**Background**
Owners of small gardens want a robot lawn mower, but many won't bury a wire or set up equipment outdoors. We need a wireless robot mower that is carried out, mows by itself and is carried back in. We supply it to a large garden-tool maker, which sells it under several names and reopens the price every year. It is a cheap product of its kind, so cost counts in every choice.

**Goals**
- Keep lawns of up to 200 m², with nothing laid in or stood on the lawn.
- Cut at least 140 mm wide at 3,100 rpm, with the height set by hand from 20 to 60 mm.
- Run 80 minutes on a charge, at a mean draw of 45 W.
- Climb and cross slopes of 35%.
- Notice what it touches, even where it failed to see it.
- Stop the blades within 2 seconds when the user presses stop, or when the mower is lifted or tipped.

**Constraints**
- 20,000 a year.
- At most 520 mm long, 370 mm wide and 260 mm high, to fit the storage shelf; at most 7.5 kg.
- A carrying grip that takes 130 N.
- Power from the maker's 18 V, 4 Ah slide-on pack: 116 x 76 x 60 mm, 0.67 kg, a groove on each side and three contact slots at 10 mm pitch. It is charged indoors.
- Rain, sun, wet grass and a garden hose: IPX5 for the electronics.
- IEC 60335-2-107 for robotic mowers.
- We are a plastics moulder with a small assembly hall. A mould may have four slides at most, and assembly is by hand, with electric screwdrivers and small presses.

**Design reasoning**

Sizes are in mm. x is to the right, y forward from the axle, z up from the ground.

**What the lawn and the slope ask**

A 160 cut at 0.35 m/s sweeps 0.056 m²/s, or 269 m² in 80 minutes. That leaves a third over 200 m² for overlap and turns. At 6.5 kg the mower weighs 64 N. A 35% slope pulls back with 21 N, and I allow 9 N for rolling in grass. Two wheels of radius 102 then need 30 x 0.102 / 2 = 1.5 N m each.

**Decisions**

1. **Two driven wheels behind, one caster ahead.** This turns on the spot. Four fixed wheels would scrub the turf, and a second caster would cost another swivel and seal. One is enough: with the mass centre an estimated 72 ahead of the axle and 113 high, the tipping line at the side is 77 away at the caster's worst angle, so the mower tips sideways at 77 / 113 = 68%. The caster's roller swings within 49 of its stem and stays 17 clear of the blade circle and nearly 4 clear of the guard's rim.

2. **Gearmotors end to end on the axle.** Each is 102 long, which leaves 22 between their tails. The mower is 332 wide over the wheels. Worm drives would be shorter but waste battery. A 36 mm planetary unit of 169:1 gives 1.8 N m rated and 4.5 peak, against the 1.5 needed.

3. **A bearing of its own for each wheel.** The wheel's middle lies 26.5 outside a 688 ball bearing in the motor mount, so the gearbox doesn't carry the wheel alone. The shaft's flat passes 4.5 N m at 4,500 / (19.5 x 2.63² / 3) = 100 MPa along its edge. That is too much for a plain plastic wheel, so a zinc hexagon spreads it.

4. **The pack over the motors, and a steel bar in the nose.** The motors end at z 120 and the pack lies from about 126 to 186. In the nose the pack would balance the mower, but only some 40 is free between the caster's cap and the roof, and the pack is 60 high. So a 116 x 30 x 20 bar (0.54 kg) sits ahead of the caster. Uphill on 35%, the caster then keeps 60 x (72 - 40) / 216 = 9 N. Without the bar the mass centre would be near 54 and the caster would keep about 4 N, which a bump could take away and so trip the lift sensor.

5. **Three small swinging blades.** One rigid bar would pass every stone's blow to the motor shaft. These blades pull outward with only about 16 N each and fold back under the disc. A 48 mm brushless motor drives the disc directly: 0.12 N m at 3,100 rpm is 39 W.

6. **Only the cutter moves for height.** Raising the body would mean lifting 64 N; the cutter weighs 7 N. It slides on two 8 mm rods and rests on a helical ramp under the knob. Five settings, 72 degrees apart, give steps of 10. The ramp rises at 19.5 degrees where the yoke rests on it, too steep to hold by friction alone. A sprung ball holds with about 0.18 N m against the 0.06 from the weight. Yoke and guide ring are PBT-GF30, since nylon would swell in the damp and bind on the rods. A rubber bellows closes the opening.

7. **A separate bumper, not a floating hood.** A hood would feel touches all round, but it means a second full-size skin and mould. The U-shaped bumper hangs on four close-wound springs whose coils press together with 10 N, so it doesn't sag. It moves 6 back. Its magnets are sensed through the floor, without a hole.

8. **A camera finds the lawn's edge.** Satellite positioning would want a base station in the garden. Two ultrasonic sensors in the nose back the camera up, and two pins feel rain.

9. **Stopping doesn't rely on software.** The stop button, the caster's drop of 5 and a tilt switch each clear a latch in hardware. The cutter's phases are then shorted to brake the disc. One design of Hall board, used four times, serves stop, lift and both bump sensors.

10. **A wet battery bay and a dry housing.** Sealing a hatch that is opened daily is a poor bet, so the bay drains, and the housing is sealed round it: at the battery well's flange, the contacts and the main switch. Tub and shell close on a 3 high silicone seal, squeezed by 0.6, with ten screws from below. A port in the floor allows a leak test.

11. **The grip lies under the tail.** Lifting presses the band's shelf against the tub's floor. When the nose swings down, four screws share the pull, about 33 N each.

**Making 20,000 a year**

- Tub: PP-GF30, moulded, with a slide for each motor pad.
- Shell, hatch, band, bumper and most other sunlit pieces: ASA, moulded. The shell takes three slides, for the battery opening and the two sensor cowls.
- Wheels: PP with a TPE tread moulded over them. Wheel hubs: die-cast zinc, broached.
- Motor mounts: PA6-GF30, moulded, then bored for the bearing.
- Blades: stamped 420 stainless, hardened and ground. Rods: turned stainless. Bridge: stamped galvanised steel.
- Inside corners of the main mouldings are rounded, and walls are near 3 in the large pieces.
- Bought: gearmotors, cutter motor, pack, camera, vision board, ultrasonic sensors, bearings, shaft seals and bumper springs.

**Leads**

- The leads of battery, switch, keys and stop button run through four clips, outboard of the height slide. The shell's leads have 150 to spare, so that it can be laid aside.
- The cutter's leads are tied to a tower and hang in a loop that follows the slide.

**Assembly and service**

1. Fit bushes, vent, nose weight and bumper springs to the tub.
2. Press each bearing into its bare mount. Slide the motor's shaft through and bond it, so that no pressing force reaches the gearbox. Fit the drives from the sides and strap them.
3. Fit caster, bellows, height slide and boards. The caster's roller halves are welded on a hot plate, which goes beyond screwdrivers and presses: we must add one or buy the roller welded.
4. Build up the shell, plug in its leads, set cam and knob to the middle click, and close from below.
5. Add band, bumper, guard, disc, blades and wheels, then the pack.

Blades come off with one screw each. A wheel comes off with one screw behind a snapped cover.

**Check against the brief**

| Target | Verdict |
|---|---|
| 200 m² | To be tested; 269 m² swept, before overlap |
| 140 wide | Met: 160 |
| 3,100 rpm | Motor's rated speed; to be tested in wet grass |
| Height 20 to 60 | Met; the guard clears the floor by 2 at the top, the yoke its socket by 0.5 at the bottom |
| 80 minutes at 45 W | To be tested; 72 Wh / 45 W = 96 minutes |
| 35% slope | Torque suffices; grip to be tested, since the slope alone needs 21 / 51 = 0.41 uphill, over 21 / 40 = 0.53 across, where the caster holds nothing sideways and the wheels must also keep the nose from swinging downhill, and 21 / 29 = 0.72 to brake downhill, where the caster takes more of the weight. Wet grass may not give that; then the tread or the balance must change |
| Notices touch | To be tested at the front and front sides; **missed at the wheels and behind**, where nothing feels a touch. Before release, touches must be sensed there too |
| Blades stop in 2 s | About 1 s estimated, to be tested; **missed for a lift at the tail** |
| 520 x 370 x 260 | Met: 471 x 332 x 233 |
| 7.5 kg | Met: 6.5 kg |
| Grip, 130 N | To be tested |
| IPX5, IEC 60335-2-107 | To be tested; the latter only once lift sensing is changed as below |
| Pack | Fits; rails centre it before the contacts meet |
| Four slides | Met; the wheel cover uses all four |
| Cost | Not costed; moulds, bought pieces and assembly time have to be priced before release |

**Weak spots I accept, must watch or must change**

Two design changes needed before release aren't in the model yet: lift sensing at the drive wheels, and touch sensing at the wheels and behind. For the first, the drives are screwed fast to the tub, and it has to be worked out how each can sink when its wheel leaves the ground, with its mount still sealed. For the second, it has to be worked out what can give way there, since the wheels stand 6 outside the bumper on each side and the band behind carries the grip.

- The drive wheels have no drop switches. Raised by its tail, the mower notices only when the caster drops or the tilt passes 45 degrees. This saves two sensors, but the grip is at the tail, so whoever picks up the running mower has blades turning near hands and feet. Before release, the drive wheels too must sense a lift and clear the latch.
- The bumper's teeth end 42 above the ground, and toes or a child's hand can pass under them. So the guard's rim, 3 below the blades, runs all round. Cut back in front to let grass in, the guard would leave the blade circle about 1.5 outside it. The closed front may cost some cut in long grass, and wet grass may pack between rim and caster; both are to be tested. A hand can still reach up from under that rim, which is 57 above the ground at the highest cut, so the manual must forbid mowing near children. A warning is no guard, so this stays open: the standard's probes must be tried at every height, and the rim made deeper or wider if they touch a blade.
- At full speed the mower carries 0.40 J. The bumper's springs take about 0.1 J before it meets the tub. The other 0.3 J goes into bumper, tub and whatever is struck; the force of that blow has to be worked out, and the travel or the speed changed if it is too high.
- Stones lower than 42 pass under the bumper's teeth and can strike the guard, whose rim is 17 above the ground at the lowest cut. If guard or slide fails a test with such stones, it must be stiffened.
- The cutter is held down only by its weight, so dense grass may lift it. At the lowest cut the bellows leaves about 5 N of that weight; if grass lifts harder, the yoke needs a spring to hold it down.

design.py (build123d, millimetres) builds the pieces and their assembly, and ends with product, the parts list, where each made piece names the folder of its shop programs. Its other words: bodies: what moves as one, the first standing still; joins: how the copies of a body hold; joints: a tree, each at 0 in the pose drawn; after: joints that move first; holds_by: the pair that keeps a setting, or hand, or load; lifted: off the floor for this move; stops: copies that meet at the end of a range; followers: pushed along until they touch; rolls: how it runs on the floor; springs: their two ends; cables: drawn only; order: each copy with the way it comes from, and how far; show: about six seconds of the product at work; comes_out: pulls right out; along: threaded on before the wire is fixed; flexes: a piece that bends as the hinge; slings: cloth or cord fast to two bodies; in_place: wound, tied or threaded where it sits; yearly: how many are made in a year; spec: the ratings, loads, sizes and flows of such a product; drives: what moves each axis; tools: tool points with their payload. Part 1 of 4:

FILE: design.py
"""Wire-free robot lawn mower: two driven wheels, a caster, a three-blade disc on a height slide. x is to the right, y forward, z up."""

import functools
import math

from build123d import *


WALL = 3
# Radii of the mouldings' inside corners, half a wall, and of the roots of ribs and bosses; a hidden outside corner takes one wall more
CORNER_R, THIN_CORNER_R, ROOT_R = WALL / 2, 1.2, 0.7
# Depth of a moulded seat for a bush or a spring
SEAT = 5
# Glued magnets (diameter, height) and the room for the glue
MAGNET, STOP_MAGNET, BUMP_MAGNET, GLUE = (6, 3), (8, 3), (10, 5), 0.1
MAGNET_SEAT = MAGNET[0] + GLUE
# Seat of the 4.5 x 1 O-ring round each screw that passes a wet wall; foam gaskets as cut and as squeezed
SCREW_SEAL_D, SCREW_SEAL_DEPTH, GASKET_T, GASKET_SET = 6.8, 0.8, 1.5, 1
# Pilot holes for the thread-forming screws, and clearance holes
PILOT = {2.2: 1.8, 2.9: 2.3, 3.5: 2.8, 4.2: 3.4, 4.8: 4}
CLEAR = {2.2: 2.6, 2.9: 3.4, 3: 3.4, 3.5: 4.1, 4: 4.5, 4.2: 4.9, 6: 6.6}

# Wheels
WHEEL_R, TREAD_R, TREAD_W, TRACK = 102, 92, 36, 296
LUGS, LUG_TIP, LUG_ROOT, LUG_PHASE = 15, 5.2, 11, -12
AXLE_Z = WHEEL_R
WEB_Z, RIM_R, COVER_R, COVER_FLAT, GATE_FLAT, HOOK_R, HOOK_W, WHEEL_RIBS = -15.5, 89, 85.5, 84.3, 84.8, 81, 9, 12
BARB, PRISE_ANGLE = 0.85, 45
HUB_AF, HUB_Z, HUB_L, SHAFT_D, SHAFT_FLAT = 14, -17, 20, 8, 3

# Wheel drives: 36 mm planetary gearbox with four M3 on a 26 circle
GEARBOX_X, GEARBOX_R, GEARBOX_L, CAN_L, ENCODER_L, GEARBOX_PCD, GEAR_RATIO = 113, 18, 42, 50, 10, 26, 169
PAD_X, PAD_BORE, MOUNT_SCREWS, BEARING_Z, BEARING_SEAT, LIP_Z = 122, 38, (27, 14), 6, 15.95, 11.5
STRAP_X, STRAP_Z, STRAP_SPAN = 58, 91, 26
# The gearmotor's shaft is ground to 8 f7, and slides into the 688 bearing by hand: no pressing force passes the gearbox
SHAFT_FIT = 0.02
HUB_BORE, HUB_FLAT = SHAFT_D + 0.04, SHAFT_FLAT + 0.02
HUB_SEAT = TRACK / 2 + HUB_Z - GEARBOX_X
SHAFT_END = HUB_SEAT + HUB_L - 0.5

# Rim of shell and tub; it rises over the axle. The groove's lips end under the shell's edge, so that only the towers set the seal's squeeze
RIM_Z, HUMP_Z, HUMP_FOOT, HUMP_TOP, GROOVE_DEPTH, SEAL_H, RIM_LIP = 98, 133, 78, 38, 2.4, 3, -0.3
RIM = [(0, -126), (30, -126), (60, -126), (76, -125), (87.5, -123), (98.5, -119), (108, -112), (115, -102.5), (118, -91), (119.5, -78), (120, -58),
       (120, -38), (120, 0), (120, 38), (121, 58), (122, 78), (122.5, 90), (124, 100), (128, 110), (134.5, 120), (141, 130), (147, 142), (151, 156),
       (152, 175), (149, 198), (144.5, 220), (136, 253.5), (117, 281), (90, 301), (60, 313.5), (30, 320), (0, 321.5)]
# Housing screws (x, y, height of the joint), on both sides
TOWERS = [(63, -96, RIM_Z), (98, -60, 169), (101, 60, 173), (124, 190, 136), (34, 296, 118)]

# Tub
FLOOR_Z, SUMP_Z, SUMP_FRONT, GUARD_ROOM = 80, 55, 45, 97
GRIP_W, GRIP_L, GRIP_Y = 96, 21, -90.5
SERVICE_Y, SERVICE_PORT, SERVICE_SCREW, SERVICE_T, VENT_AT = 281, (26, 9), 20, 2, (48, 236)
RECESS, RECESS_Y, RECESS_DEPTH, RECESS_RIBS, DIMPLE_AT, DIMPLE_D = (120, 18), 178, 6, (-36, 0, 36), (58, 205), 18
# A steel bar in the nose brings the mass centre 72 ahead of the axle, so that the caster stays down on a slope of 35%
WEIGHT, WEIGHT_Y, WEIGHT_Z, WEIGHT_SCREW, WEIGHT_HOLE = (116, 30, 20), 271, 96, 44, 5

# Rear band
BAND_HALF, BAND_Y, BAND_R, BAND_END, BAND_LOW, BAND_TOP, BAND_WALL = 125.5, -133, 49, -87, 43, 101, 2.6
PANEL_W, PANEL_H, PANEL_Z, PANEL_DEPTH, SYMBOL_W, SYMBOL_GAP, SYMBOL_GROUPS = 146, 25, 72, 0.8, 16.8, 1.8, (2, 3, 1, 2)
BAND_SCREWS, SHELF_FRONT = [(36, -111), (82, -108)], -102

# Hatch
HATCH_HALF, HATCH_LOW, HATCH_CORNER, HATCH_WALL, SEAM = 74.6, 112.4, 6, 2.5, 0.8
NOTCH_LOW_W, NOTCH_TOP_W, NOTCH_TOP = 55, 45, 121.6
LABEL_W, LABEL_LOW, LABEL_TOP = 76, 161, 195
SEAM_Y, STRIP_FRONT, LEDGE_Z, HINGE_Y, HINGE_Z, HATCH_OPEN = -47, -21, 200, -35.5, 211.4, 100
HOOK_X, HOOK_INSIDE, HOOK_OUTSIDE, HOOK_STOP, GUTTER_X = 72.2, 14.4, 25, 3.1, 71.3
HINGE_D, HINGE_L, SADDLE_X, STRIP_SCREW, CATCH_AT, CATCH_Z = 4, 152, 68.7, (56.5, -42), (45, -116.5), 115.6
# Two rubber pads under the strip press on the hinge pin and hold the hatch open: 35 N mm against the 16 of its weight
BRAKE_X, BRAKE_PAD, BRAKE_SQUEEZE = 63, (8, 3), 0.5
BRAKE_Z = HINGE_Z + HINGE_D / 2 + BRAKE_PAD[1] - BRAKE_SQUEEZE

# Top cover: its edge from the tip round to the tip, its thickness, and the two pegs that place it
TRIM = [(47, 250), (62, 238), (73, 221), (74, 203), (62, 188), (39, 181), (9, 175), (-23, 163), (-41, 143), (-43, 118), (-31, 97), (-10, 88), (20, 87), (50, 86), (71, 75), (81, 55), (83, 34),
        (78, 10), (62, -13), (38, -27), (5, -33), (-24, -30), (-48, -15), (-66, 5), (-81, 40), (-87, 90), (-81, 140), (-62, 174), (-32, 195), (14, 205), (42, 210), (52, 224), (45, 248)]
TRIM_T, TRIM_PEGS = 1.8, [(60, 40), (-55, 160)]

# Battery bay: its origin lies under the pack, on the inner face of the leaning wall
BAY = Pos(0, -55, 126.3) * Rot(-1, 0, 0)
PACK_W, PACK_H, PACK_REAR, PACK_FRONT, PACK_SHOULDER, PACK_TOWER, RAIL_Z = 76, 60, -29, 87, 46, 48, 52.2
WELL_SCREWS, WELL_GAP, WELL_END, CONTACT_PITCH, CONTACT_Z, BLOCK_SCREW = [(48, 6), (48, 54)], 1.4, 87.3, 10, 54.5, 28.5
SWITCH_AT, LATCH_TRAVEL, WELL_GASKET_T = (63, 32), 3.5, 2
# The well's floor falls to its mouth, by so many degrees to so far under the pack, and drains through two notches in the sill
WELL_FALL, WELL_SUMP, DRAIN_X, DRAIN_W = 2.3, 4, 31.5, 8
# A rail's sections from root to point: (depth in the well, inner edge, thickness)
RAIL = [(WELL_END + 0.2, 20.1, 3.8), (20, 20.85, 2.3), (10, 23, 1)]

# Console
CONSOLE_Y, CONSOLE_Z, CONSOLE_R, KEY_TOP, KEY_BOARD_Z, KEY_W = 28, 216, 44, 13, 3, 10
KEYS, LAMPS, KEY_SCREW, KEY_PLUG = [(-27, -16), (-10, -30), (10, -30), (27, -16)], [(-11, -10), (0, -10), (11, -10)], (23, -28), (0, -19)
STOP_TOP, STOP_TRAVEL, STOP_POST, STOP_POST_R, STOP_POST_END, STOP_GUIDE_TOP, STOP_MAGNET_Y = 17, 3.5, (22, 25), 4.8, -32, 11, 12
STOP_WASHER_T, STOP_CAP, STOP_CAP_GRIP = 1.6, (14.5, 16), 5.5
STOP_MAGNET_Z, STOP_ROOF = STOP_TRAVEL + 0.7, STOP_TOP - 2.2
KEY_ROOF, FILM_T, LAMP_D = KEY_TOP - 2, 0.3, 3.2
FILM_R, FILM_EDGE = CONSOLE_R - 3, -4.5
KEY_PLAY, MAT_T, WEB_T, WEB_R, COLLAR_R, MAT_SQUEEZE, KEY_STANDS = 0.3, 1.2, 0.5, 7.8, 9, 0.8, [(31, -12), (-31, -12), (0, -36)]
# Clips that keep the shell's leads outboard of the height slide: their screws, the bosses' end, and the loop's place and bore
CLIPS, CLIP_Z, CLIP_REACH, CLIP_BORE, CLIP_T = [(80, 84), (80, 138)], 186, 9, 6.6, 1.2

# Nose: camera pod, ultrasonic sensors and rain pins
POD_SEAT, POD_FACE = Pos(0, 281, 156.4) * Rot(-38, 0, 0), Pos(0, 311, 159) * Rot(-114, 0, 0)
POD_W, POD_SCREW, POD_SCREW_Z, POD_LEAD, CAMERA_SCREW, CAMERA_BACK = 42, (11, 277), 155, (0, 285), (10.5, 0), 13
POD_REAR, POD_FRONT, POD_GASKET_W, POD_LEAD_D = -25.5, 30, 5.8, 14
SONAR_X, SONAR_Y, SONAR_Z, SONAR_D, SONAR_BARREL, COWL_BLEND = 62, 299.5, 147, 16, (14, 37), 6
RAIN_X, RAIN_Y, RAIN_TOP, RAIN_LOW, RAIN_SEAL_T, RAIN_SEAL_SET = 6, 217, 191.5, 184, 1, 0.8

# Cutter, drawn at the middle of its 20 to 60 range
SPINDLE_Y, CUT_Z, CUT_TRAVEL = 88, 40, 20
BLADES, BLADE_R, BLADE_W, BLADE_TIP, BLADE_TAIL, BLADE_T, BLADE_PLAY, BLADE_BEVEL, PIVOT_D = 3, 55, 18, 24.5, 10.5, 0.6, 0.3, 20, 6
PIVOT_H, PIVOT_HEAD, PIVOT_SOCKET, PIVOT_NECK, PIVOT_THREAD = BLADE_T + BLADE_PLAY, (9.4, 2.8), 3, 3.55, 7
DISC_R, DISC_PCD, DISC_SEAT, DISC_HUB_R = 62, 22, 5, 15.5
GUARD_Z, GUARD_R, GUARD_SCREW_R = 18, 93, 21
CUP_R, CUP_H, CUP_FRONT_H, CUP_LUG, MOTOR_SEAT, MOTOR_R, MOTOR_L, MOTOR_SCREW_R = 28.3, 78, 54, 33.5, 12, 24, 42, 14
# The cup is open in front and behind, so that air reaches the motor; its screws tighten on steel sleeves, not on the plastic
CUP_OPEN_W, CUP_OPEN_Z, LIMITER, MOTOR_WASHER_T = 38, 16, (3.2, 4.5, 4), 0.5
# The disc hub's spigot, flange and boss (radius, from, to); its set screw bears in a sunk flat of the motor's 8 mm shaft
DISC_HUB = [(6, -2, 0), (DISC_HUB_R, 0, 6), (8, 6, 12)]
DISC_HUB_BORE, HUB_SCREW_Z, HUB_SCREW_L, ROTOR_FLAT = 8, 3, 8, 3.3

# Height slide and its cam
DRUM_R, DRUM_TOP, RING_Z, RING_SCREW, ROD_X, ROD_FOOT, ROD_L, BUSH_L, KEEPER_X = 42, 100, 101, 36, 52, 104.5, 82, 27, 44.1
KNOB_Y, KNOB_Z, KNOB_R, SETTINGS, KNOB_TURN, SPINDLE_FOOT, SPINDLE_TOP = 125, 203.5, 29, 5, 144, 123, 206
CAM_Z, CAM_R, CAM_WALL, RAMP_Z, DETENT_R, NOSE_R = 138, 26, 3.5, 163.5, 18, 3
CAM_OFFSET, CAM_LEAD, BRIDGE_Z, BRIDGE_T = KNOB_Y - SPINDLE_Y, 360 * CUT_TRAVEL / KNOB_TURN, ROD_FOOT + ROD_L, 2
SOCKET_TOP = BRIDGE_Z - BUSH_L - 2 * CUT_TRAVEL - 4
SPRING_FOOT, BALL_R, DETENT_HOLE = 112, 3, 4
BALL_Z = CAM_Z - math.sqrt(BALL_R ** 2 - (DETENT_HOLE / 2) ** 2)
TAP_DRILL_DEPTH, TAP_DEPTH, ROD_CHAMFER = 13, 10, 0.5
SPINDLE_L, SPINDLE_FLAT_Z = SPINDLE_TOP - SPINDLE_FOOT, CAM_Z - SPINDLE_FOOT
YOKE_Z = CUT_Z + GUARD_Z + CUP_H
NOSE_Z = RAMP_Z - YOKE_Z + NOSE_R * math.hypot(1, CAM_LEAD / (2 * math.pi * (CAM_R - CAM_WALL)))
NOSE_TIP = CAM_OFFSET - CAM_R + CAM_WALL + 1
BRIDGE = [(-ROD_X - 8, -8), (-ROD_X + 4, -8), (0, CAM_OFFSET - 11), (ROD_X - 4, -8), (ROD_X + 8, -8), (ROD_X + 8, 5), (8, CAM_OFFSET + 10), (-8, CAM_OFFSET + 10), (-ROD_X - 8, 5)]
BRIDGE_HOLES, BRIDGE_CORNER = [(CLEAR[4], (-ROD_X, 0)), (CLEAR[4], (ROD_X, 0)), (SHAFT_D + 0.3, (0, CAM_OFFSET))], 4
# The knob stays in the shell, under a push-on clip, and slips onto the spindle's flat when the housing is closed
KNOB_FACE, KNOB_WALL, KNOB_STEM, KNOB_BOSS_END, GRIP_SCREWS = 6, 2.5, -14, -7.4, [(0, -19), (0, 14)]
BELLOWS_R, BELLOWS_FOLD, BELLOWS_T, BELLOWS_FLANKS, BELLOWS_L = 31, 8, 1.2, 10, DRUM_TOP - CUT_Z - GUARD_Z
BELLOWS_FOLDS = [(BELLOWS_R + BELLOWS_FOLD * (k % 2), 3.1 + (BELLOWS_L - 5) * k / BELLOWS_FLANKS) for k in range(BELLOWS_FLANKS + 1)]

# Caster
CASTER_Y, ROLLER_R, ROLLER_W, STEM_D, STEM_BEND, STEM_REACH, STEM_LEG, STEM_RAKE, STEM_TOP, AXLE_END = 234, 31, 38, 8, 10, 33, 43, 25, 133, -26
TRAIL, STEM_ARM_Z = STEM_LEG * math.sin(math.radians(STEM_RAKE)), ROLLER_R + STEM_LEG * math.cos(math.radians(STEM_RAKE))
# The flanged bushes are longer than the drop, so that collar and nut keep them in their seats
SWIVEL_LOW, SWIVEL_TOP, SWIVEL_SEAT, CASTER_DROP, CAP_Z, CAP_TOP, CAP_SCREW, ROLLER_SEAT = 89.5, 116, 6.5, 5, 101, 139.5, 19, 6

# Bumper
BUMPER = [(156, 90), (159, 125), (160, 160), (156.5, 200), (147, 241), (128, 279), (96, 310), (51, 329), (0, 334)]
BUMPER_LOW, BUMPER_TOP, BUMPER_W, BUMPER_END, COMB_Z, COMB_Y, TEETH, BUMP_TRAVEL = 40, 78, 13, 113, 60, 300, 8, 6
# Each bracket: its spring post, and its two corners in the bumper's wall
BRACKETS = [((105, 152), (148, 134), (149, 172)), ((78, 256), (137, 244), (115, 282))]
# It hangs on four close-wound springs, screwed on by a threaded plug in each end. Their coils press together with 10 N, so the bumper
# neither sags nor bounces, stays put under 10 N of grass, and takes 16 N to give 4 mm
POST_LOW, POST_TOP, POST_D, POST_WIRE, PLUG_D, PLUG_L, POST_ROOF, SLEEVE_R, SLEEVE_TOP = 62, 122, 12, 1.5, 10, 10, 4.5, 9.5, 85
# The posts' screws are locked by a nylon patch to DIN 267-28, since a liquid thread lock would crack the ASA under their heads
POST_SEAL_D, POST_SEAL_DEPTH, POST_CAP_T, POST_EAR = 9.7, 1.15, 2, 13
ARM_AT, ARM_L, ARM_Z, BUMP_SENSOR_AHEAD = (134, 211), 50, 64, 3
ARM_MAGNET_Z = FLOOR_Z - 2 - ARM_Z

# Boards: places, sizes, and the sockets that the leads end in
BOARD_T, MAIN_AT, MAIN_SIZE, MAIN_HOLES = 1.6, (0, 186, 98), (140, 62), (65, 26)
SIDE_AT, SIDE_SIZE, SIDE_HOLES = (84, 101, 90), (44, 58), (17.5, 24.5)
HALL_SIZE, HALL_SENSOR, HALL_PIN, HALL_PLUG, HALL_STAND = (34, 14), -14, -8, 10, 3
MAIN_PLUGS = {"cutter power": (-54, -24), "left drive": (-37, -25), "keys": (-17, -26), "stop": (-1, -26), "battery": (14, -24), "switch": (28, -24), "right drive": (46, -25),
              "left bump": (-54, 26), "cutter data": (-41, 26), "left sonar": (-27, 26), "rain": (-15, 26), "lift": (14, 26), "right sonar": (27, 26), "vision": (41, 26), "right bump": (54, 26)}
CUTTER_PLUGS = {"power": (7, 23), "data": (-6, 24), "phases": (4, -23.5), "hall": (-17.5, -9.5)}

# Coil springs: wire, outside diameter, active coils, free length, fitted length
DETENT_SPRING = 0.9, 6, 10, 24.2, BALL_Z - 2.2 - SPRING_FOOT
STOP_SPRING = 0.7, 10, 6, 21, STOP_ROOF

# Sections of the skin, fanned from tail to nose: foot (y, z), crest (y, z), and the half outline's control points (x, drop from the crest);
SKIN = [
    ((-48, 58), (-129, 86), ((35, 0), (62, 0), (77, 1), (90, 4), (104, 11), (114, 22), (120, 37), (121.5, 56)), 123),
    ((-43, 64), (-125, 113), ((35, 0), (62, 0), (77, 0.5), (89, 4), (103, 11), (113, 21), (119, 36), (121, 58)), 123),
    ((-38, 69), (-118.5, 140), ((35, 0), (64, 0), (77, 0.5), (87, 4), (101, 13), (111, 21), (118, 37), (120.5, 62)), 123),
    ((-33, 73), (-110, 165), ((35, 0), (66, 0), (78, 0.5), (86, 5), (97, 16), (109, 20), (117.5, 37), (120.5, 66)), 123),
    ((-28, 76), (-99.5, 187.5), ((35, 0), (68, 0), (78, 0), (84, 6), (95, 20), (108, 22), (116.5, 39), (120, 72)), 123),
    ((-22, 78), (-84.5, 204.5), ((35, 0), (68, 0), (78, 0), (84, 6), (95, 22), (108, 23.5), (116, 41), (120, 76)), 123),
    ((-14, 80), (-62, 215), ((35, 0), (68, 0), (78, 0), (84, 6), (95, 21), (108, 22.5), (116, 40), (120, 76)), 123),
    ((-2, 80), (-32, 220), ((35, 0), (68, 0), (78, 0.5), (84, 5), (96, 19), (109, 21), (116, 38), (120, 74)), 123),
    ((16, 80), (4, 221.5), ((35, 0), (66, 0.5), (78, 1), (85, 5), (97, 18), (109, 21), (116, 38), (120, 73)), 123),
    ((42, 80), (42, 220), ((35, 0), (64, 0.5), (77, 2), (85, 6), (98, 19), (109, 23), (116, 41), (120, 73)), 123),
    ((74, 80), (76, 216.5), ((34, 0), (62, 1), (76, 3), (86, 8), (100, 20), (110, 28), (116, 47), (120, 80)), 123.5),
    ((104, 80), (107, 213), ((33, 0), (60, 1), (76, 4), (88, 10), (103, 22), (113, 35), (119, 56), (122.5, 88)), 127),
    ((129, 80), (136, 208.5), ((32, 0), (58, 2), (76, 5), (91, 12), (109, 25), (123, 42), (132, 66), (138, 96)), 145),
    ((153, 80), (165, 203.5), ((30, 0), (56, 2), (76, 6), (94, 13), (115, 27), (132, 46), (143, 70), (149, 97)), 154),
    ((176, 79), (195, 196.5), ((29, 0), (54, 2), (75, 6), (95, 14), (117, 28), (134, 46), (145, 69), (151, 94)), 155),
    ((194, 76), (227, 186), ((27, 0), (52, 2), (74, 7), (94, 15), (115, 29), (131, 46), (143, 68), (149, 92)), 153.5),
    ((208, 72), (259, 171), ((26, 0), (50, 3), (72, 8), (92, 17), (112, 31), (128, 48), (140, 68), (147, 90)), 152),
    ((217, 66), (289, 151), ((25, 0), (50, 3), (72, 8), (93, 18), (112, 32), (128, 49), (140, 69), (147, 90)), 151),
    ((223, 60), (312, 123), ((25, 0), (49, 3), (72, 9), (94, 19), (113, 34), (129, 51), (140, 70), (147, 90)), 151),
    ((227, 53), (326, 86), ((25, 0), (49, 3), (72, 9), (94, 20), (113, 35), (129, 52), (140, 70), (147, 89)), 151)]


@functools.cache
def skin(inset=0.0):
    """The mower's outer body, or what lies so far inside it. It runs on below the rim."""
    net = []
    for foot, crest, half, foot_x in SKIN:
        top, down = Vector(0, *crest), Vector(0, *foot) - Vector(0, *crest)
        right = [(0, 0), *half, (foot_x, down.length)]
        net.append([top + Vector(x, 0, 0) + down.normalized() * drop for x, drop in [(-x, drop) for x, drop in right[:0:-1]] + right])
    sections, last, count = [], len(net) - 1, len(net[0])
    for i, row in enumerate(net):
        plane = (row[0] - row[count // 2]).cross(row[-1] - row[count // 2]).normalized()
        points = []
        for k, p in enumerate(row):
            across = (row[min(k + 1, count - 1)] - p).normalized() if k == 0 else (p - row[k - 1]).normalized()
            if 0 < k < count - 1:
                across = across + (row[k + 1] - p).normalized()
            normal = across.cross(net[min(i + 1, last)][k] - net[max(i - 1, 0)][k]).normalized()
            flat = (normal - plane * normal.dot(plane)).normalized()
            points.append(p - flat * (inset / flat.dot(normal)))
        arch = Edge.make_bspline(points, [0] * 3 + list(range(count - 2)) + [count - 3] * 3, 3)
        sections.append(Wire([arch, Edge.make_line(points[-1], points[0])]))
    return Solid.make_loft(sections)


def tan(degrees):
    return math.tan(math.radians(degrees))


def polar(radius, count, start=0.0):
    return [(radius * math.cos(a), radius * math.sin(a)) for a in (math.radians(start + 360 * k / count) for k in range(count))]


def both(*points):
    """Each point, and its image on the left."""
    return [(side * p[0], *p[1:]) for p in points for side in (1, -1)]


def corners(x, y, at=(0, 0)):
    return [(at[0] + i * x, at[1] + k * y) for i in (1, -1) for k in (1, -1)]


def outline(points, radius=0.0, plane=Plane.XY):
    """A flat polygon on the plane, its corners rounded."""
    face = Face(Wire.make_polygon([Vector(*p) for p in points]))
    face = face.fillet_2d(radius, face.vertices()) if radius else face
    return plane * (face if face.normal_at().Z > 0 else -face)


def section(*points):
    """A half section (radius, z) to revolve."""
    return outline(points, plane=Plane.XZ)


def raised(face, z0, z1, draft=1.0):
    """The face laid at z0 and drawn to z1, narrowing by the draft."""
    solid = Solid.extrude_taper(face, face.normal_at() * abs(z1 - z0), draft) if draft else Solid.extrude(face, (0, 0, z1 - z0))
    return Pos(0, 0, z0) * (solid if (solid.center().Z > 0) == (z1 > z0) else solid.mirror(Plane.XY))


def cone(radius, z0, z1, at=(0, 0), draft=1.0):
    """A boss or core pin of that radius at z0, narrowing toward z1 by the draft."""
    plane, height = Plane((at[0], at[1], z0), x_dir=(1, 0, 0), z_dir=(0, 0, z1 - z0)), abs(z1 - z0)
    return Solid.make_cone(radius, radius - height * tan(draft), height, plane) if draft else Solid.make_cylinder(radius, height, plane)


def pin(diameter, z0, z1, at=(0, 0)):
    return cone(diameter / 2, z0, z1, at, 0)


def block(width, length, z0, z1, at=(0, 0), radius=0.0, draft=0.0):
    x, y = width / 2, length / 2
    return raised(outline([(at[0] + i * x, at[1] + k * y) for i, k in ((-1, -1), (1, -1), (1, 1), (-1, 1))], radius), z0, z1, draft)


def rib(start, end, root, z0, z1, draft=0.6):
    a, b = Vector(*start), Vector(*end)
    side = (b - a).normalized().cross(Vector(0, 0, root / 2))
    return raised(outline([a - side, b - side, b + side, a + side]), z0, z1, draft)


def rooted(half, height, draft):
    """Half the section of a rib or boss that stands so high on its floor, or hangs under it; its rounded root runs out just under the floor's face."""
    way, foot = math.copysign(1, height), half + ROOT_R + 0.2
    face = outline([(0, -0.5 * way), (foot, -0.5 * way), (foot, -0.02 * way), (half, -0.02 * way), (half - abs(height) * tan(draft), height), (0, height)])
    return face.fillet_2d(ROOT_R, [face.vertices().sort_by_distance((half, 0, 0))[0]])


def boss(radius, floor, top, at=(0, 0), draft=1.0):
    """A boss of that radius at its rounded root."""
    return Pos(*at, floor) * Solid.revolve(Plane.XZ * rooted(radius, top - floor, draft), 360, Axis.Z)


def web(start, end, root, floor, top, draft=0.6):
    """A rib between two walls, that thick at its rounded root."""
    a, b, half = Vector(*start, floor), Vector(*end, floor), rooted(root / 2, top - floor, draft)
    side = Solid.extrude(Plane(a, x_dir=Vector(0, 0, 1).cross(b - a), z_dir=b - a) * half, b - a)
    return side + side.mirror(Plane(a, z_dir=Vector(0, 0, 1).cross(b - a)))


def creases(part, inside=True):
    """The part's sharp inside corners, or its sharp outside edges."""
    normals, sharp = {}, ShapeList()
    for face in part.faces():
        for edge in face.edges():
            normal = face.normal_at(edge @ 0.5)
            if normals.setdefault(edge, normal).cross(normal).dot(edge % 0.5) * (1 if inside else -1) > 0.2:
                sharp.append(edge)
    return sharp


def level(*heights):
    """Picks the edges that lie flat at one of those heights."""
    return lambda edge: any(all(abs((edge @ t).Z - z) < 0.01 for t in (0, 0.3, 0.7, 1)) for z in heights)


def blunt(solid, radius, bottom=False):
    """The solid with the edges round its top rounded, or those round its bottom."""
    return solid.fillet(radius, solid.faces().sort_by(Axis.Z, reverse=not bottom)[0].edges())


def across(profile, x0, x1, radius=0.0):
    """A side profile (y, z) drawn from x0 to x1."""
    return Solid.extrude(outline(profile, radius, Plane.YZ.offset(x0)), (x1 - x0, 0, 0))


def along(profile, y0, y1, radius=0.0):
    """A rear profile (x, z) drawn from y0 to y1."""
    return Solid.extrude(outline(profile, radius, Plane.XZ.offset(-y0)), (0, y1 - y0, 0))


def plan(half, inset, z):
    """The closed, symmetric curve through the points of its right half, so far inside them, at height z."""
    points = [Vector(*p) for p in half + [(-x, y) for x, y in half[::-1] if x]]
    inward = [((b - p).normalized() + (p - a).normalized()).normalized().cross(Vector(0, 0, -1)) for a, p, b in zip(points[-1:] + points, points, points[1:] + points[:1])]
    steps = [0.0]
    for a, b in zip(points, points[1:] + points[:1]):
        steps.append(steps[-1] + (b - a).length)
    return Wire([Edge.make_spline([p + n * inset + Vector(0, 0, z) for p, n in zip(points, inward)], periodic=True, parameters=steps)])


def walled(half, *levels):
    """The solid through that curve at each (inset, z)."""
    return Solid.make_loft([plan(half, inset, z) for inset, z in levels], ruled=True)


def below_rim(lift=0.0):
    """All that lies under the joint of shell and tub, raised by lift."""
    line = [(-200, RIM_Z), (-HUMP_FOOT, RIM_Z), (-HUMP_TOP, HUMP_Z), (HUMP_TOP, HUMP_Z), (HUMP_FOOT, RIM_Z), (400, RIM_Z)]
    face = outline([(y, z + lift) for y, z in line] + [(400, 0), (-200, 0)])
    face = face.fillet_2d(15, [v for v in face.vertices() if abs(v.X) <= HUMP_FOOT + 1])
    return Solid.extrude(Plane.YZ.offset(-220) * face, (440, 0, 0))


def flatted(diameter, flat, z0, z1, draft=0.0):
    """A round with one flat, that far from its axis toward +x."""
    with BuildSketch() as shape:
        Circle(diameter / 2)
        with Locations((flat + diameter / 2, 0)):
            Rectangle(diameter, 2 * diameter, mode=Mode.SUBTRACT)
    return raised(shape.face(), z0, z1, draft)


def pilot(size, mouth, end, at=(0, 0)):
    """The tapered hole for a thread-forming screw."""
    return cone(PILOT[size] / 2 + 0.05, mouth, end, at, 0.6)


def seal_seat(z, way, at):
    """The seat of a screw's O-ring in the face at z; way points into the piece."""
    return pin(SCREW_SEAL_D, z - way, z + way * SCREW_SEAL_DEPTH, at)


def sideways(side, x):
    """The frame on the axle at x, its z pointing outward and its y up."""
    return Pos(side * x, 0, AXLE_Z) * Rot(90, 90 * side, 0)


FLIP, FORWARD, REARWARD = Rot(180, 0, 0), Rot(-90, 0, 0), Rot(90, 0, 0)
CONSOLE, KNOB = Pos(0, CONSOLE_Y, CONSOLE_Z), Pos(0, KNOB_Y, KNOB_Z)
BUMP_HALL = (ARM_AT[0] - ARM_L - HALL_SENSOR, ARM_AT[1] + BUMP_SENSOR_AHEAD)
STOP_HALL_Y = STOP_MAGNET_Y - HALL_SENSOR


def hatch_outline(grow, front):
    """The hatch's outline seen from behind, grown all round, from the tail to y = front."""
    x, z = HATCH_HALF + grow, HATCH_LOW - grow
    face = outline([(-x, z), (x, z), (x + 130 * tan(0.6), z + 130), (-x - 130 * tan(0.6), z + 130)])
    face = face.fillet_2d(HATCH_CORNER + grow, face.vertices().group_by(Axis.Y)[0])
    return Solid.extrude(Plane.XZ.offset(150) * face, (0, 150 + front, 0))


def battery_pocket(depth):
    """The pocket behind the hatch, with the ledge under the hinge strip and a gutter for each hook, grown into its wall by depth."""
    wall_y = lambda z: BAY.position.Y - WALL + depth + (z - BAY.position.Z) * tan(1)
    front_y = lambda z: STRIP_FRONT + depth + (z - LEDGE_Z) * tan(1)
    ledge, gutter, x = LEDGE_Z - depth, HINGE_Z - HOOK_OUTSIDE - SEAM - depth, GUTTER_X - depth
    side = [(-150, 100), (wall_y(100), 100), (wall_y(gutter), gutter), (front_y(gutter), gutter), (front_y(240), 240), (-150, 240)]
    between = along([(-x, gutter), (x, gutter), (x - 0.3, ledge), (0.3 - x, ledge)], -70, 0) & across([(wall_y(100), 100), (0, 100), (0, 240), (wall_y(240), 240)], -100, 100)
    with BuildPart() as pocket:
        add((hatch_outline(SEAM + depth, 0) & across(side, -100, 100)) - between)
        fillet(creases(pocket.part, False).filter_by(lambda edge: edge.center().Y > -140 and edge.center().Z < 230), CORNER_R + depth)
    return pocket.part


def top_wells(depth):
    """The seats of console and knob, grown into their walls by depth."""
    return [seat * blunt(cone(radius + 1.5 + depth, -depth, 20, draft=-5), CORNER_R + depth, bottom=True) for seat, radius in ((CONSOLE, CONSOLE_R), (KNOB, KNOB_R))]


def pod_seat(grow=0.0):
    """The outline of the flat that carries the camera pod, on its own slope."""
    x = POD_W / 2 + grow
    return outline([(-x, POD_REAR - grow), (x, POD_REAR - grow), (x, POD_FRONT + grow), (-x, POD_FRONT + grow)], max(2 + grow, 3))


def bay_window():
    """The opening for the pack, its drains, the switch's cut-out and the well's screw holes in the pocket's front wall."""
    x, z = SWITCH_AT
    window = along([(-PACK_W / 2 - 1, -0.25), (PACK_W / 2 + 1, -0.25), (PACK_W / 2 + 1, PACK_H + 0.8), (-PACK_W / 2 - 1, PACK_H + 0.8)], -5, 2, 3)
    cutout = along([(x - 6.4, z - 9.55), (x + 6.4, z - 9.55), (x + 6.4, z + 9.55), (x - 6.4, z + 9.55)], -5, 2)
    drain = along([(-DRAIN_W / 2, -WELL_SUMP - 0.3), (DRAIN_W / 2, -WELL_SUMP - 0.3), (DRAIN_W / 2, 3), (-DRAIN_W / 2, 3)], -5, 2, 1)
    return [BAY * s for s in (window + [Pos(DRAIN_X, 0) * drain, Pos(-DRAIN_X, 0) * drain], cutout, *(Pos(x, 0, z) * FORWARD * pin(CLEAR[3.5], -5, 2) for x, z in both(*WELL_SCREWS)))]


def sonar_bore(x):
    return Pos(x, SONAR_Y, SONAR_Z) * REARWARD * cone(SONAR_D / 2 + 2.2, -1, 42, draft=0.6)


def cowled_skin():
    """The outer body with the cowls of the ultrasonic sensors blended into it."""
    with BuildPart() as body:
        add(skin())
        add([Pos(x, SONAR_Y, SONAR_Z) * REARWARD * cone(SONAR_D / 2 + 4.3, -20, 60, draft=-2) for x in (SONAR_X, -SONAR_X)])
        fillet([e for e in body.edges().filter_by(GeomType.BSPLINE) if abs(abs(e.center().X) - SONAR_X) < SONAR_D and 250 < e.center().Y < 315 and e.length < 150], COWL_BLEND)
        add([block(50, 40, SONAR_Z - 30, SONAR_Z + 30, (x, SONAR_Y + 20)) - skin() for x in (SONAR_X, -SONAR_X)], mode=Mode.SUBTRACT)
    return body.part


def tower_boss(x, y, z):
    """The boss for a housing screw, and the rib that ties it to the roof."""
    height, hole = 34 if z > RIM_Z else 16, pilot(4.2, z - 1, z + 40, (x, y))
    return cone(4.1, z, z + height, (x, y), -0.8) - hole, rib((x - 8, y), (x + 8, y), 2.2, z + height, z + 7) - pin(6, z, z + 40, (x, y))


def saddle(x):
    seat = Pos(x, HINGE_Y, HINGE_Z) * Rot(0, 90, 0) * pin(HINGE_D + 0.1, -3, 3) + block(6, HINGE_D + 0.1, HINGE_Z, HINGE_Z + 3, (x, HINGE_Y))
    return rib((x, HINGE_Y - 4.3), (x, HINGE_Y + 4.3), 3.4, LEDGE_Z - 1, HINGE_Z + 1) - seat


def make_shell():
    stop_posts, rain_pins, pocket = both(STOP_POST), both((RAIN_X, RAIN_Y)), battery_pocket(WALL)
    towers, ties = zip(*(tower_boss(*tower) for tower in both(*TOWERS)))
    with BuildPart() as room:
        add(skin(WALL))
        # A land fills the wedge between the console's seat and the pocket, and the radii of both end on it
        land = block(50, 12, CONSOLE_Z + 6, CONSOLE_Z - 0.5, (0, STRIP_FRONT + WALL + 4), 0, 2)
        add([pocket.fillet(CORNER_R, creases(pocket)), *top_wells(WALL), land], mode=Mode.SUBTRACT)
        fillet(creases(room.part, False).filter_by(lambda edge: edge.length > 45 and edge.center().Z > RIM_Z), CORNER_R)
        # Bosses for the housing screws and the cable clips
        add([*towers, *(cone(3.5, CLIP_Z, CLIP_Z + 35, at, -0.6) - pilot(3.5, CLIP_Z - 1, CLIP_Z + 40, at) for at in both(*CLIPS))], mode=Mode.SUBTRACT)
        fillet(creases(room.part, False).filter_by(lambda edge: edge.is_closed and edge.length > 20), ROOT_R)
        add(ties, mode=Mode.SUBTRACT)
        # Guides of the stop button, the stand of its Hall board, the knob's bearing, and seats for screw heads and nuts
        stand = [cone(3.2, -2, -WALL - HALL_STAND, (0, STOP_HALL_Y)), cone(1, -2, -WALL - HALL_STAND - 2.5, (0, STOP_HALL_Y + HALL_PIN))]
        bosses = [CONSOLE * s for s in stand + [boss(STOP_CAP[0] / 2 + 0.6, -WALL, STOP_POST_END, at) for at in stop_posts]] + [KNOB * boss(11.4, -WALL, KNOB_BOSS_END)]
        bosses += [cone(4, POD_SCREW_Z - 2.5, POD_SCREW_Z + 8, at, -1) for at in both(POD_SCREW)] + [cone(4.2, RAIN_LOW, RAIN_TOP, at, -1) for at in rain_pins]
        add(bosses, mode=Mode.SUBTRACT)
    with BuildPart() as shell:
        add(cowled_skin())
        add([battery_pocket(0), *top_wells(0), below_rim() - block(2 * HATCH_HALF + 20, 2 * HUMP_FOOT + 20, RIM_Z, HUMP_Z + 1)], mode=Mode.SUBTRACT)
        # A flat for the camera pod, and stands for the rain pins
        add([block(POD_W + 3.5, 47, 120, 176, (0, POD_SEAT.position.Y + 1.8), 3.5, 1) - POD_SEAT * block(100, 200, 0, 80), *(cone(3.8, RAIN_TOP, RAIN_LOW + 1, at, -1) for at in rain_pins)])
        add(POD_SEAT * raised(pod_seat(1), 0, 8, 0), mode=Mode.SUBTRACT)
        # Stands that the pod's screws draw it onto, and a kerb round the hole for the camera's plug
        add([cone(3.2, POD_SCREW_Z, POD_SCREW_Z + 15, at) - POD_SEAT * block(100, 200, GASKET_SET, 80) for at in both(POD_SCREW)])
        add(cone(POD_LEAD_D / 2 + 2.4, 143, 170, POD_LEAD) - POD_SEAT * block(100, 200, 2.5, 80))
        add(room.part, mode=Mode.SUBTRACT)
        # In the pocket: saddles of the hinge pin, seats for the catch magnets, and a lip that leads rain past the battery
        seats = [saddle(SADDLE_X), saddle(-SADDLE_X)] + [cone(4.9, HATCH_LOW - 2, CATCH_Z, at) for at in both(CATCH_AT)]
        seats += [rib((1 - GUTTER_X, BAY.position.Y - 0.3), (GUTTER_X - 1, BAY.position.Y - 0.3), 2, LEDGE_Z - 1, LEDGE_Z + 3, 1)]
        # On the console's floor: the upper ends of the stop button's guides, stands for the key board, and the spring's peg
        collars = [boss(STOP_POST_R + 2.7, 0, STOP_GUIDE_TOP, at) for at in stop_posts] + [cone(3.3, -1, KEY_BOARD_Z, at) for at in both(KEY_SCREW)]
        collars += [cone(1.5, -1, KEY_BOARD_Z, at) for at in KEY_STANDS]
        add(seats + [CONSOLE * s for s in (*collars, cone(4.05, -1, STOP_GUIDE_TOP, (0, STOP_HALL_Y)), block(32, 14, -1, 1.5, KEY_PLUG, 3, 1))])
        holes = [cone(STOP_POST_R + 0.24, STOP_POST_END - 1, STOP_GUIDE_TOP + 1, at, -0.55) for at in stop_posts] + [pin(CLEAR[2.9], -4, 4, at) for at in both(KEY_SCREW)]
        holes = [CONSOLE * s for s in (*holes, pilot(2.9, -7, STOP_GUIDE_TOP - 2.4, (0, STOP_HALL_Y)), block(28.4, 10.4, 2, -4, KEY_PLUG, 1.5, 1))]
        holes += [sonar_bore(SONAR_X), sonar_bore(-SONAR_X), *bay_window()] + [pin(MAGNET_SEAT, CATCH_Z - 3, CATCH_Z + 1, at) for at in both(CATCH_AT)]
        # The knob's bore and O-ring seat, its ticks, and the drains of both seats; the knob's drain is its middle tick
        ticks = [KNOB * rib(a, b, 1.6, 15, -2, 1) for a, b in zip(polar(KNOB_R + 4.5, SETTINGS, 90), polar(KNOB_R + 9.5, SETTINGS, 90))]
        holes += [KNOB * (pin(16.4, -12, 1) + pin(19.2, -2.6, 1))] + [tick - skin(0.5) for tick in ticks[1:]]
        holes += [KNOB * rib((0, KNOB_R), (0, KNOB_R + 16), 2, 4, 0.3, 3), CONSOLE * rib((0, CONSOLE_R + 0.5), (0, CONSOLE_R + 19), 4, 3, -4, 3) - skin(1)]
        # Holes for the top cover's pegs, the pod's screws and lead, the rain pins and the strip's screws
        holes += [pin(3.3, 180, 225, at) - skin(1.5) for at in TRIM_PEGS]
        holes += [pin(CLEAR[2.9], 145, 170, at) for at in both(POD_SCREW)] + [cone(POD_LEAD_D / 2, 140, 170, POD_LEAD, -0.6)]
        holes += [pin(3.2, RAIN_LOW - 1, RAIN_TOP + 1, at) for at in rain_pins]
        holes += [pin(CLEAR[3.5], LEDGE_Z - 4, LEDGE_Z + 1, at) + seal_seat(LEDGE_Z, -1, at) for at in both(STRIP_SCREW)]
        add(holes, mode=Mode.SUBTRACT)
    return shell.part


def trim_outline():
    with BuildSketch() as trim:
        with BuildLine():
            Spline(*TRIM)
            Line(TRIM[-1], TRIM[0])
        make_face()
    return trim.face()


def make_top_cover():
    with BuildPart() as cover:
        add(skin(-TRIM_T) & raised(trim_outline(), 140, 230, 0))
        add([skin(), CONSOLE * (cone(CONSOLE_R + 2, 0, 10, draft=-35) + pin(2 * CONSOLE_R + 4, -8, 0))], mode=Mode.SUBTRACT)
        add([(pin(3, 180, 225, at) & skin(-TRIM_T / 2)) - skin(1.2) for at in TRIM_PEGS])
    return cover.part


def label_outline(grow=0.0):
    x = LABEL_W / 2 + grow
    return along([(-x, LABEL_LOW - grow), (x, LABEL_LOW - grow), (x, LABEL_TOP + grow), (-x, LABEL_TOP + grow)], -140, -80, 4.5 + grow)


def finger_notch():
    low, top, z = NOTCH_LOW_W / 2, NOTCH_TOP_W / 2, HATCH_LOW
    face = outline([(-low - 3, z - 3), (low + 3, z - 3), (low, z), (top, NOTCH_TOP), (-top, NOTCH_TOP), (-low, z)])
    return Solid.extrude(Plane.XZ.offset(140) * face.fillet_2d(5, face.vertices().group_by(Axis.Y)[-1]), (0, 30, 0))


def hook_room(side, reach):
    """What lies outside a hook's leaning inner face, from so far behind the hinge."""
    low, top, far = HINGE_Z - HOOK_OUTSIDE - 3, HINGE_Z + 7.2, side * (HATCH_HALF + 60)
    return along([(side * (HOOK_X + (top - low) * tan(0.6)), low), (far, low), (far, top), (side * HOOK_X, top)], HINGE_Y - reach, HINGE_Y + 16)


def hatch_arm(side):
    """A hook that reaches round the strip's edge to the hinge pin; fully open, its spoke lies against the strip."""
    depth, eye, shut = HOOK_OUTSIDE - HOOK_INSIDE, HINGE_D / 2 + 2.2, Rot(0, 0, HATCH_OPEN)
    with BuildSketch() as hook:
        Circle(HOOK_OUTSIDE)
        Polygon((-56, 10), (-56, -11), polar(HOOK_OUTSIDE, 1, 250)[0], (0, 0), align=None)
        Circle(HOOK_INSIDE, mode=Mode.SUBTRACT)
        add(shut * outline([(0, HOOK_STOP), (-HOOK_INSIDE - 1, HOOK_STOP), (-HOOK_INSIDE - 1, HOOK_STOP - depth), (-9, HOOK_STOP - depth), (0, -eye + 0.5)]))
        add(shut * outline([(-9, HOOK_STOP - depth), (-40, HOOK_STOP - depth), (-40, -40), (40, -40), (40, 10), (0, 10), (0, -eye + 0.5)]), mode=Mode.SUBTRACT)
        Polygon((-70, 7), (40, 7), (40, 40), (-70, 40), align=None, mode=Mode.SUBTRACT)
        Circle(eye)
        # The pin slips through the right eye and is pressed into the left one, so that it turns with the hatch
        Circle(HINGE_D / 2 + (0.12 if side > 0 else -0.05), mode=Mode.SUBTRACT)
        corner = (shut * Pos(-HOOK_INSIDE, HOOK_STOP)).position
        fillet(hook.vertices().sort_by_distance(corner)[0], 2)
    with BuildPart() as arm:
        extrude(Plane.YZ * Pos(HINGE_Y, HINGE_Z) * hook.sketch, 80, both=True)
        add(hook_room(side, 60) & hatch_outline(0, 0), mode=Mode.INTERSECT)
        add(skin(HATCH_WALL / 2), mode=Mode.INTERSECT)
    return arm.part


def round_hinge(radius, x0, x1):
    return Pos(0, HINGE_Y, HINGE_Z) * Rot(0, 90, 0) * pin(2 * radius, x0, x1)


def make_hatch():
    with BuildPart() as hatch:
        add(skin() & hatch_outline(0, HINGE_Y))
        add([skin(HATCH_WALL), finger_notch(), label_outline(0.3) - skin(0.1), round_hinge(HOOK_INSIDE - 0.1, -90, 90)], mode=Mode.SUBTRACT)
        add([hatch_arm(1), hatch_arm(-1)])
        # Seats for the catch magnets
        for x, y in both(CATCH_AT):
            add(block(11, 18, CATCH_Z + 44, CATCH_Z, (x, y - 3.5), 5, 0.8) & skin(HATCH_WALL / 2))
            add([pin(MAGNET_SEAT, CATCH_Z - 1, CATCH_Z + 3, (x, y)), cone(2.7, CATCH_Z, CATCH_Z + 28, (x, y), 0.6) & skin(HATCH_WALL - 0.3)], mode=Mode.SUBTRACT)
    return hatch.part


def make_hinge_pin():
    with BuildPart() as hinge:
        add(pin(HINGE_D, 0, HINGE_L))
        chamfer(hinge.edges().filter_by(GeomType.CIRCLE), 0.3)
    return hinge.part


def make_label():
    with BuildPart() as label:
        add(skin(-0.1) & label_outline())
        add(skin(0.1), mode=Mode.SUBTRACT)
    return label.part


def make_hinge_strip():
    rear, front, top = SEAM_Y + SEAM, STRIP_FRONT - SEAM / 2, LEDGE_Z + 25
    with BuildPart() as strip:
        add(skin() & block(2 * HATCH_HALF + 2, front - rear, LEDGE_Z + 10, top, (0, (front + rear) / 2)))
        add(skin(WALL), mode=Mode.SUBTRACT)
        # Screw bosses, the rib between them, and the pads that stop the hatch's hooks
        under = [cone(4, LEDGE_Z, top, at, -0.6) for at in both(STRIP_SCREW)] + [rib((0.5 - GUTTER_X, rear + 1.3), (GUTTER_X - 0.5, rear + 1.3), 2.2, top, HINGE_Z - 4)]
        under += [block(7, 3.4, HINGE_Z + HOOK_STOP, top, (x, rear + 1.7)) for x, _ in both((HATCH_HALF - 2.5, 0))]
        # A prop in the middle, seats for the rubber pads, and two ribs that keep the hinge pin in its saddles
        under += [pin(BRAKE_PAD[0] + 0.6, BRAKE_Z, top, at) for at in both((BRAKE_X, HINGE_Y))]
        under += [rib((-20, front - 5), (20, front - 5), 1.9, top, LEDGE_Z + 0.3)]
        under += [rib((x, y - 4), (x, y + 8), 1.8, top, HINGE_Z + HINGE_D / 2 + 0.2) for x, y in both((SADDLE_X, HINGE_Y))]
        add([s & skin(WALL / 2) for s in under])
        add([pilot(3.5, LEDGE_Z - 1, top, at) & skin(WALL - 0.3) for at in both(STRIP_SCREW)], mode=Mode.SUBTRACT)
    return strip.part


def spring_pockets(depth):
    """The pockets of the bumper's springs, grown into their walls by depth."""
    room = 2 * (SLEEVE_R + BUMP_TRAVEL + 0.1 + depth)
    return [blunt(block(room - 3, room, FLOOR_Z - 1, POST_TOP + depth, at, 8 + depth, 1), CORNER_R + depth) for at in both(*(b[0] for b in BRACKETS))]

def tub_body(depth):
    """The tub's outside without its rim, or what lies so far inside it."""
    inside, outside, bottom, floor = CORNER_R + depth, CORNER_R + WALL - depth, SUMP_Z + depth, FLOOR_Z + depth
    # The floor steps up over the guard, and has a recess ahead of it and pockets for the fingers, the caster and the bumper's springs
    with BuildPart() as step:
        add([block(400, 400, SUMP_Z - 1, floor, (0, SUMP_FRONT + 200 - depth), 0, 2), cone(GUARD_ROOM + depth, SUMP_Z - 1, floor, (0, SPINDLE_Y), 2)])
        fillet(creases(step.part), outside + 2)
    with BuildPart() as body:
        add(walled(RIM, (3.4 + depth, HUMP_Z + 2), (5.2 + depth, bottom)))
        add([step.part, block(GRIP_W + 2 * depth, GRIP_L + 2 * depth, SUMP_Z - 1, floor, (0, GRIP_Y), 5 + depth, 2)], mode=Mode.SUBTRACT)
        add(cone(ROLLER_R + depth, FLOOR_Z - 1, SWIVEL_LOW + depth, (0, CASTER_Y), 3), mode=Mode.SUBTRACT)
        add(block(RECESS[0] + 2 * depth, RECESS[1] + 2 * depth, FLOOR_Z - 1, floor + RECESS_DEPTH, (0, RECESS_Y), 4 + depth, 2), mode=Mode.SUBTRACT)
        add(spring_pockets(depth), mode=Mode.SUBTRACT)
        fillet(creases(body.part), inside)
        fillet(creases(body.part, False).filter_by(level(floor)), outside)
        fillet(creases(body.part, False).filter_by(level(bottom)), outside - 0.3)
    return body.part


def tower_foot(y):
    return SUMP_Z if y < 0 else FLOOR_Z


def tub_bosses():
    """Screw bosses that stand on the tub's floor: (x, y, foot, top, screw size)."""
    floor = FLOOR_Z + WALL
    bosses = [(x, y, floor, MAIN_AT[2], 2.9) for x, y in corners(*MAIN_HOLES, MAIN_AT)]
    bosses += [(x, y, floor, SIDE_AT[2], 2.9) for x, y in both(*corners(*SIDE_HOLES, SIDE_AT))]
    bosses += [(x, y, floor, SIDE_AT[2], 2.9) for x, y in both(BUMP_HALL)]
    bosses += [(x, y, floor, RING_Z, 3.5) for x, y in corners(RING_SCREW, RING_SCREW, (0, SPINDLE_Y))]
    bosses += [(x, y, SWIVEL_LOW + WALL, CAP_Z, 3.5) for x, y in both((CAP_SCREW, CASTER_Y))]
    bosses += [(x, y, floor, WEIGHT_Z, 4.2) for x, y in both((WEIGHT_SCREW, WEIGHT_Y))]
    return bosses + [(x, y, SUMP_Z + WALL if y < 0 else floor, STRAP_Z, 3.5) for x, y in corners(STRAP_X, STRAP_SPAN)]


def swivel_bore():
    """A seat for an 8 x 10 plain bush at each end of the caster's boss, and the tapered bore between them."""
    low, top, seat = SWIVEL_LOW, SWIVEL_TOP, SWIVEL_SEAT
    return Pos(0, CASTER_Y) * Solid.revolve(section((0, low - 1), (5.3, low - 1), (5.3, low), (5.04, low + 0.4), (4.98, low + seat), (4.35, low + seat), (4.55, top - seat), (4.98, top - seat),
                                                    (5.04, top - 0.4), (5.3, top), (5.3, top + 1), (0, top + 1)), 360, Axis.Z)


def make_tub():
    floor, sump, swivel, spindle = FLOOR_Z + WALL, SUMP_Z + WALL, (0, CASTER_Y), (0, SPINDLE_Y)
    posts, band_screws, cover_screws = both(*(b[0] for b in BRACKETS)), both(*BAND_SCREWS), both((SERVICE_SCREW, SERVICE_Y))
    floors = level(sump, floor, SWIVEL_LOW + WALL)
    with BuildPart() as room:
        add(tub_body(WALL))
        # Towers of the housing screws, the bellows' drum, and the seat of the sensor cap
        inside = [cone(6.6, z + 1.5, SUMP_Z, (x, y), -0.7) for x, y, z in both(*TOWERS)]
        add(inside + [cone(DRUM_R + 2.6, DRUM_TOP, FLOOR_Z, spindle, -1), cone(13.4, CAP_Z, SWIVEL_LOW, swivel, -1)], mode=Mode.SUBTRACT)
        fillet(creases(room.part, False).filter_by(floors), CORNER_R)
        # The other bosses, the ribs that tie them, and two cradles that carry the nose weight and take its shocks off the screws
        inside = [cone(size + 0.1, top, foot - 1, (x, y), -0.8) for x, y, foot, top, size in tub_bosses()]
        inside += [cone(3.7, SUMP_Z + 1, SUMP_Z + 12, at) for at in band_screws] + [cone(3.7, FLOOR_Z + 1, FLOOR_Z + 11, at) for at in cover_screws]
        inside += [cone(2.2, floor - 1, SIDE_AT[2], at) + cone(1, floor, SIDE_AT[2] + 2.5, at) for at in both((BUMP_HALL[0] + HALL_PIN, BUMP_HALL[1]))]
        inside += [cone(8, POST_TOP + 1, POST_TOP + POST_ROOF, at) for at in posts]
        inside += [Pos(*spindle) * rib(a, b, 2.2, FLOOR_Z, DRUM_TOP - 1) for a, b in zip(polar(DRUM_R + 1, 4, 45), polar(RING_SCREW * math.sqrt(2) - 2, 4, 45))]
        inside += [rib((0, CASTER_Y + 28), (0, SERVICE_Y - 9), 2.2, FLOOR_Z, floor + 7)]
        bar = block(WEIGHT[0], WEIGHT[1] + 0.6, WEIGHT_Z, WEIGHT_Z + WEIGHT[2], (0, WEIGHT_Y), draft=-3)
        inside += [rib((x, y - WEIGHT[1] / 2 - 5), (x, y + WEIGHT[1] / 2 + 5), 2.4, FLOOR_Z, WEIGHT_Z + 6) - bar for x, y in both((WEIGHT_SCREW, WEIGHT_Y))]
        add(inside, mode=Mode.SUBTRACT)
        fillet(creases(room.part, False).filter_by(floors), ROOT_R)
        # The caster's bearing boss stands in a narrow trench inside the cap's seat
        trench = cone(9.6, CAP_Z + 1, SWIVEL_LOW + WALL, swivel)
        add(trench)
        add(cone(7.7, SWIVEL_TOP, FLOOR_Z, swivel, -1), mode=Mode.SUBTRACT)
        fillet(creases(room.part, False).filter_by(level(SWIVEL_LOW + WALL)), 0.5)
        # Saddles under the gearmotors, and ribs that stiffen the floor and tie the towers
        ribs = [web((x, -STRAP_SPAN), (x, STRAP_SPAN), 2.55, sump, STRAP_Z - 0.5) - sideways(1, 0) * pin(2 * GEARBOX_R - 0.1, -70, 70) for x in (STRAP_X, -STRAP_X)]
        ribs += [web((x, y), (side * 125, y), 2.35, tower_foot(y) + WALL, tower_foot(y) + 14) for side, (x, y, _) in zip((1, -1) * 5, both(*TOWERS)) if y < 100]
        ribs += [web((x, SPINDLE_Y + DRUM_R - 6), (x, CASTER_Y - 18), 2.15, floor, floor + 7) for x in (22, -22)]
        ribs += [web((-95, 146), (95, 146), 2.15, floor, floor + 7)]
        ribs += [web((x, GRIP_Y), (x, 4), 2.35, sump, SUMP_Z + 15) for x in (-30, 0, 30)]
        add(ribs, mode=Mode.SUBTRACT)
    with BuildPart() as tub:
        add(tub_body(0) & (below_rim(-4) + walled(RIM, (9, SUMP_Z), (9, HUMP_Z + 1))))
        add((walled(RIM, (-3, HUMP_Z + 2), (-2.2, RIM_Z - 8)) & below_rim(RIM_LIP)) - [below_rim(-GROOVE_DEPTH - WALL), walled(RIM, (10, SUMP_Z), (10, HUMP_Z + 3))])
        fillet(creases(tub.part).filter_by(level(RIM_Z - GROOVE_DEPTH - WALL)), CORNER_R)
        with BuildPart(mode=Mode.SUBTRACT) as groove:
            add(walled(RIM, (-0.7, RIM_Z - 5), (-0.7, HUMP_Z + 2)) - walled(RIM, (4, RIM_Z - 6), (4, HUMP_Z + 3)) - below_rim(-GROOVE_DEPTH))
            fillet(groove.edges().filter_by(level(RIM_Z - GROOVE_DEPTH)), ROOT_R)
        # Pads for the motor mounts, and ribs across the recess
        for side in (1, -1):
            frame = sideways(side, PAD_X)
            add([frame * cone(PAD_BORE / 2 + 3.8, 0, -8, draft=-1), *(frame * cone(3.6, 0, -8, at, -1) for at in corners(*MOUNT_SCREWS))])
        fillet(creases(tub.part).filter_by(lambda edge: edge.is_closed and abs(edge.center().Y) < PAD_BORE and abs(edge.center().X) > GEARBOX_X), ROOT_R)
        add([rib((x, RECESS_Y - RECESS[1] / 2 - 4), (x, RECESS_Y + RECESS[1] / 2 + 4), 1.8, FLOOR_Z + RECESS_DEPTH + 1, FLOOR_Z + 0.5, 1) for x in RECESS_RIBS])
        add([cone(6.6, z + 1.5, RIM_Z - 10, (x, y), -0.7) for x, y, z in both(*TOWERS) if z > RIM_Z])
        add(room.part, mode=Mode.SUBTRACT)
        holes = [cone(DRUM_R, DRUM_TOP + 1, FLOOR_Z - 1, spindle, -1), swivel_bore(), pin(12, FLOOR_Z - 1, floor + 1, VENT_AT)]
        # The port for the leak test, and the groove of the sensor cap's 21 x 1.5 O-ring
        holes += [block(*SERVICE_PORT, FLOOR_Z - 1, floor + 1, (0, SERVICE_Y), 3), Pos(*swivel, CAP_Z - 1.15) * sleeve(20.8, 24.8, 2)]
        holes += [pilot(size, top + 1, max(foot, top - 18), (x, y)) for x, y, foot, top, size in tub_bosses()]
        holes += [cone(1.9, SUMP_Z - 1, STRAP_Z - 20.5, at) for at in both((STRAP_X, -STRAP_SPAN))]
        holes += [pin(PILOT[3.5], SUMP_Z - 1, SUMP_Z + 9.5, at) for at in band_screws] + [pin(PILOT[3.5], FLOOR_Z - 1, FLOOR_Z + 8.5, at) for at in cover_screws]
        for x, y, z in both(*TOWERS):
            holes += [cone(4.5, z - WALL, tower_foot(y) - 1, (x, y), -0.7) + pin(CLEAR[4.2], z - WALL - 1, z + 1, (x, y)) + cone(4.4, z, z + 2, (x, y), -15) + seal_seat(z, -1, (x, y))]
        for side in (1, -1):
            frame = sideways(side, PAD_X)
            holes += [frame * cone(PAD_BORE / 2, -11, 1, draft=-0.6), *(frame * pin(PILOT[3.5], -7.6, 1, at) for at in corners(*MOUNT_SCREWS))]
        # The screws of the bumper's springs, each with a 6 x 1.5 O-ring under its head
        roof = POST_TOP + POST_ROOF
        holes += [pin(CLEAR[6], POST_TOP - 1, roof, at) + pin(POST_SEAL_D, roof - POST_SEAL_DEPTH, roof + 1, at) for at in posts]
        holes += [cone(DIMPLE_D / 2 + 1, FLOOR_Z - 1, FLOOR_Z + 0.6, at, 45) for at in both(DIMPLE_AT)]
        add(holes, mode=Mode.SUBTRACT)
    return tub.part


def make_nose_weight():
    with BuildPart() as weight:
        Box(*WEIGHT, align=(Align.CENTER, Align.CENTER, Align.MIN))
        with Locations(*both((WEIGHT_SCREW, 0))):
            Hole(WEIGHT_HOLE / 2)
    return weight.part


def make_rim_seal():
    """30 Shore A, so that it asks some 100 N of each housing screw."""
    with BuildPart() as seal:
        add(walled(RIM, (0.1, RIM_Z - 5), (0.1, HUMP_Z + 2)))
        add([walled(RIM, (3, RIM_Z - 6), (3, HUMP_Z + 3)), below_rim(-GROOVE_DEPTH)], mode=Mode.SUBTRACT)
        add(below_rim(SEAL_H - GROOVE_DEPTH), mode=Mode.INTERSECT)
    return seal.part


def band_body(inset, z0, z1, draft):
    """The band's outline, so far inside its face, from z0 to z1."""
    return block(2 * (BAND_HALF - inset), 2 * (BAND_R + 30 - inset), z0, z1, (0, BAND_Y + BAND_R + 30), BAND_R - inset, draft)


def band_end():
    """What lies ahead of the band's two ends."""
    return across([(BAND_END, BAND_TOP + 2), (BAND_END - 3.6, BAND_LOW - 2), (50, BAND_LOW - 2), (50, BAND_TOP + 2)], -140, 140)
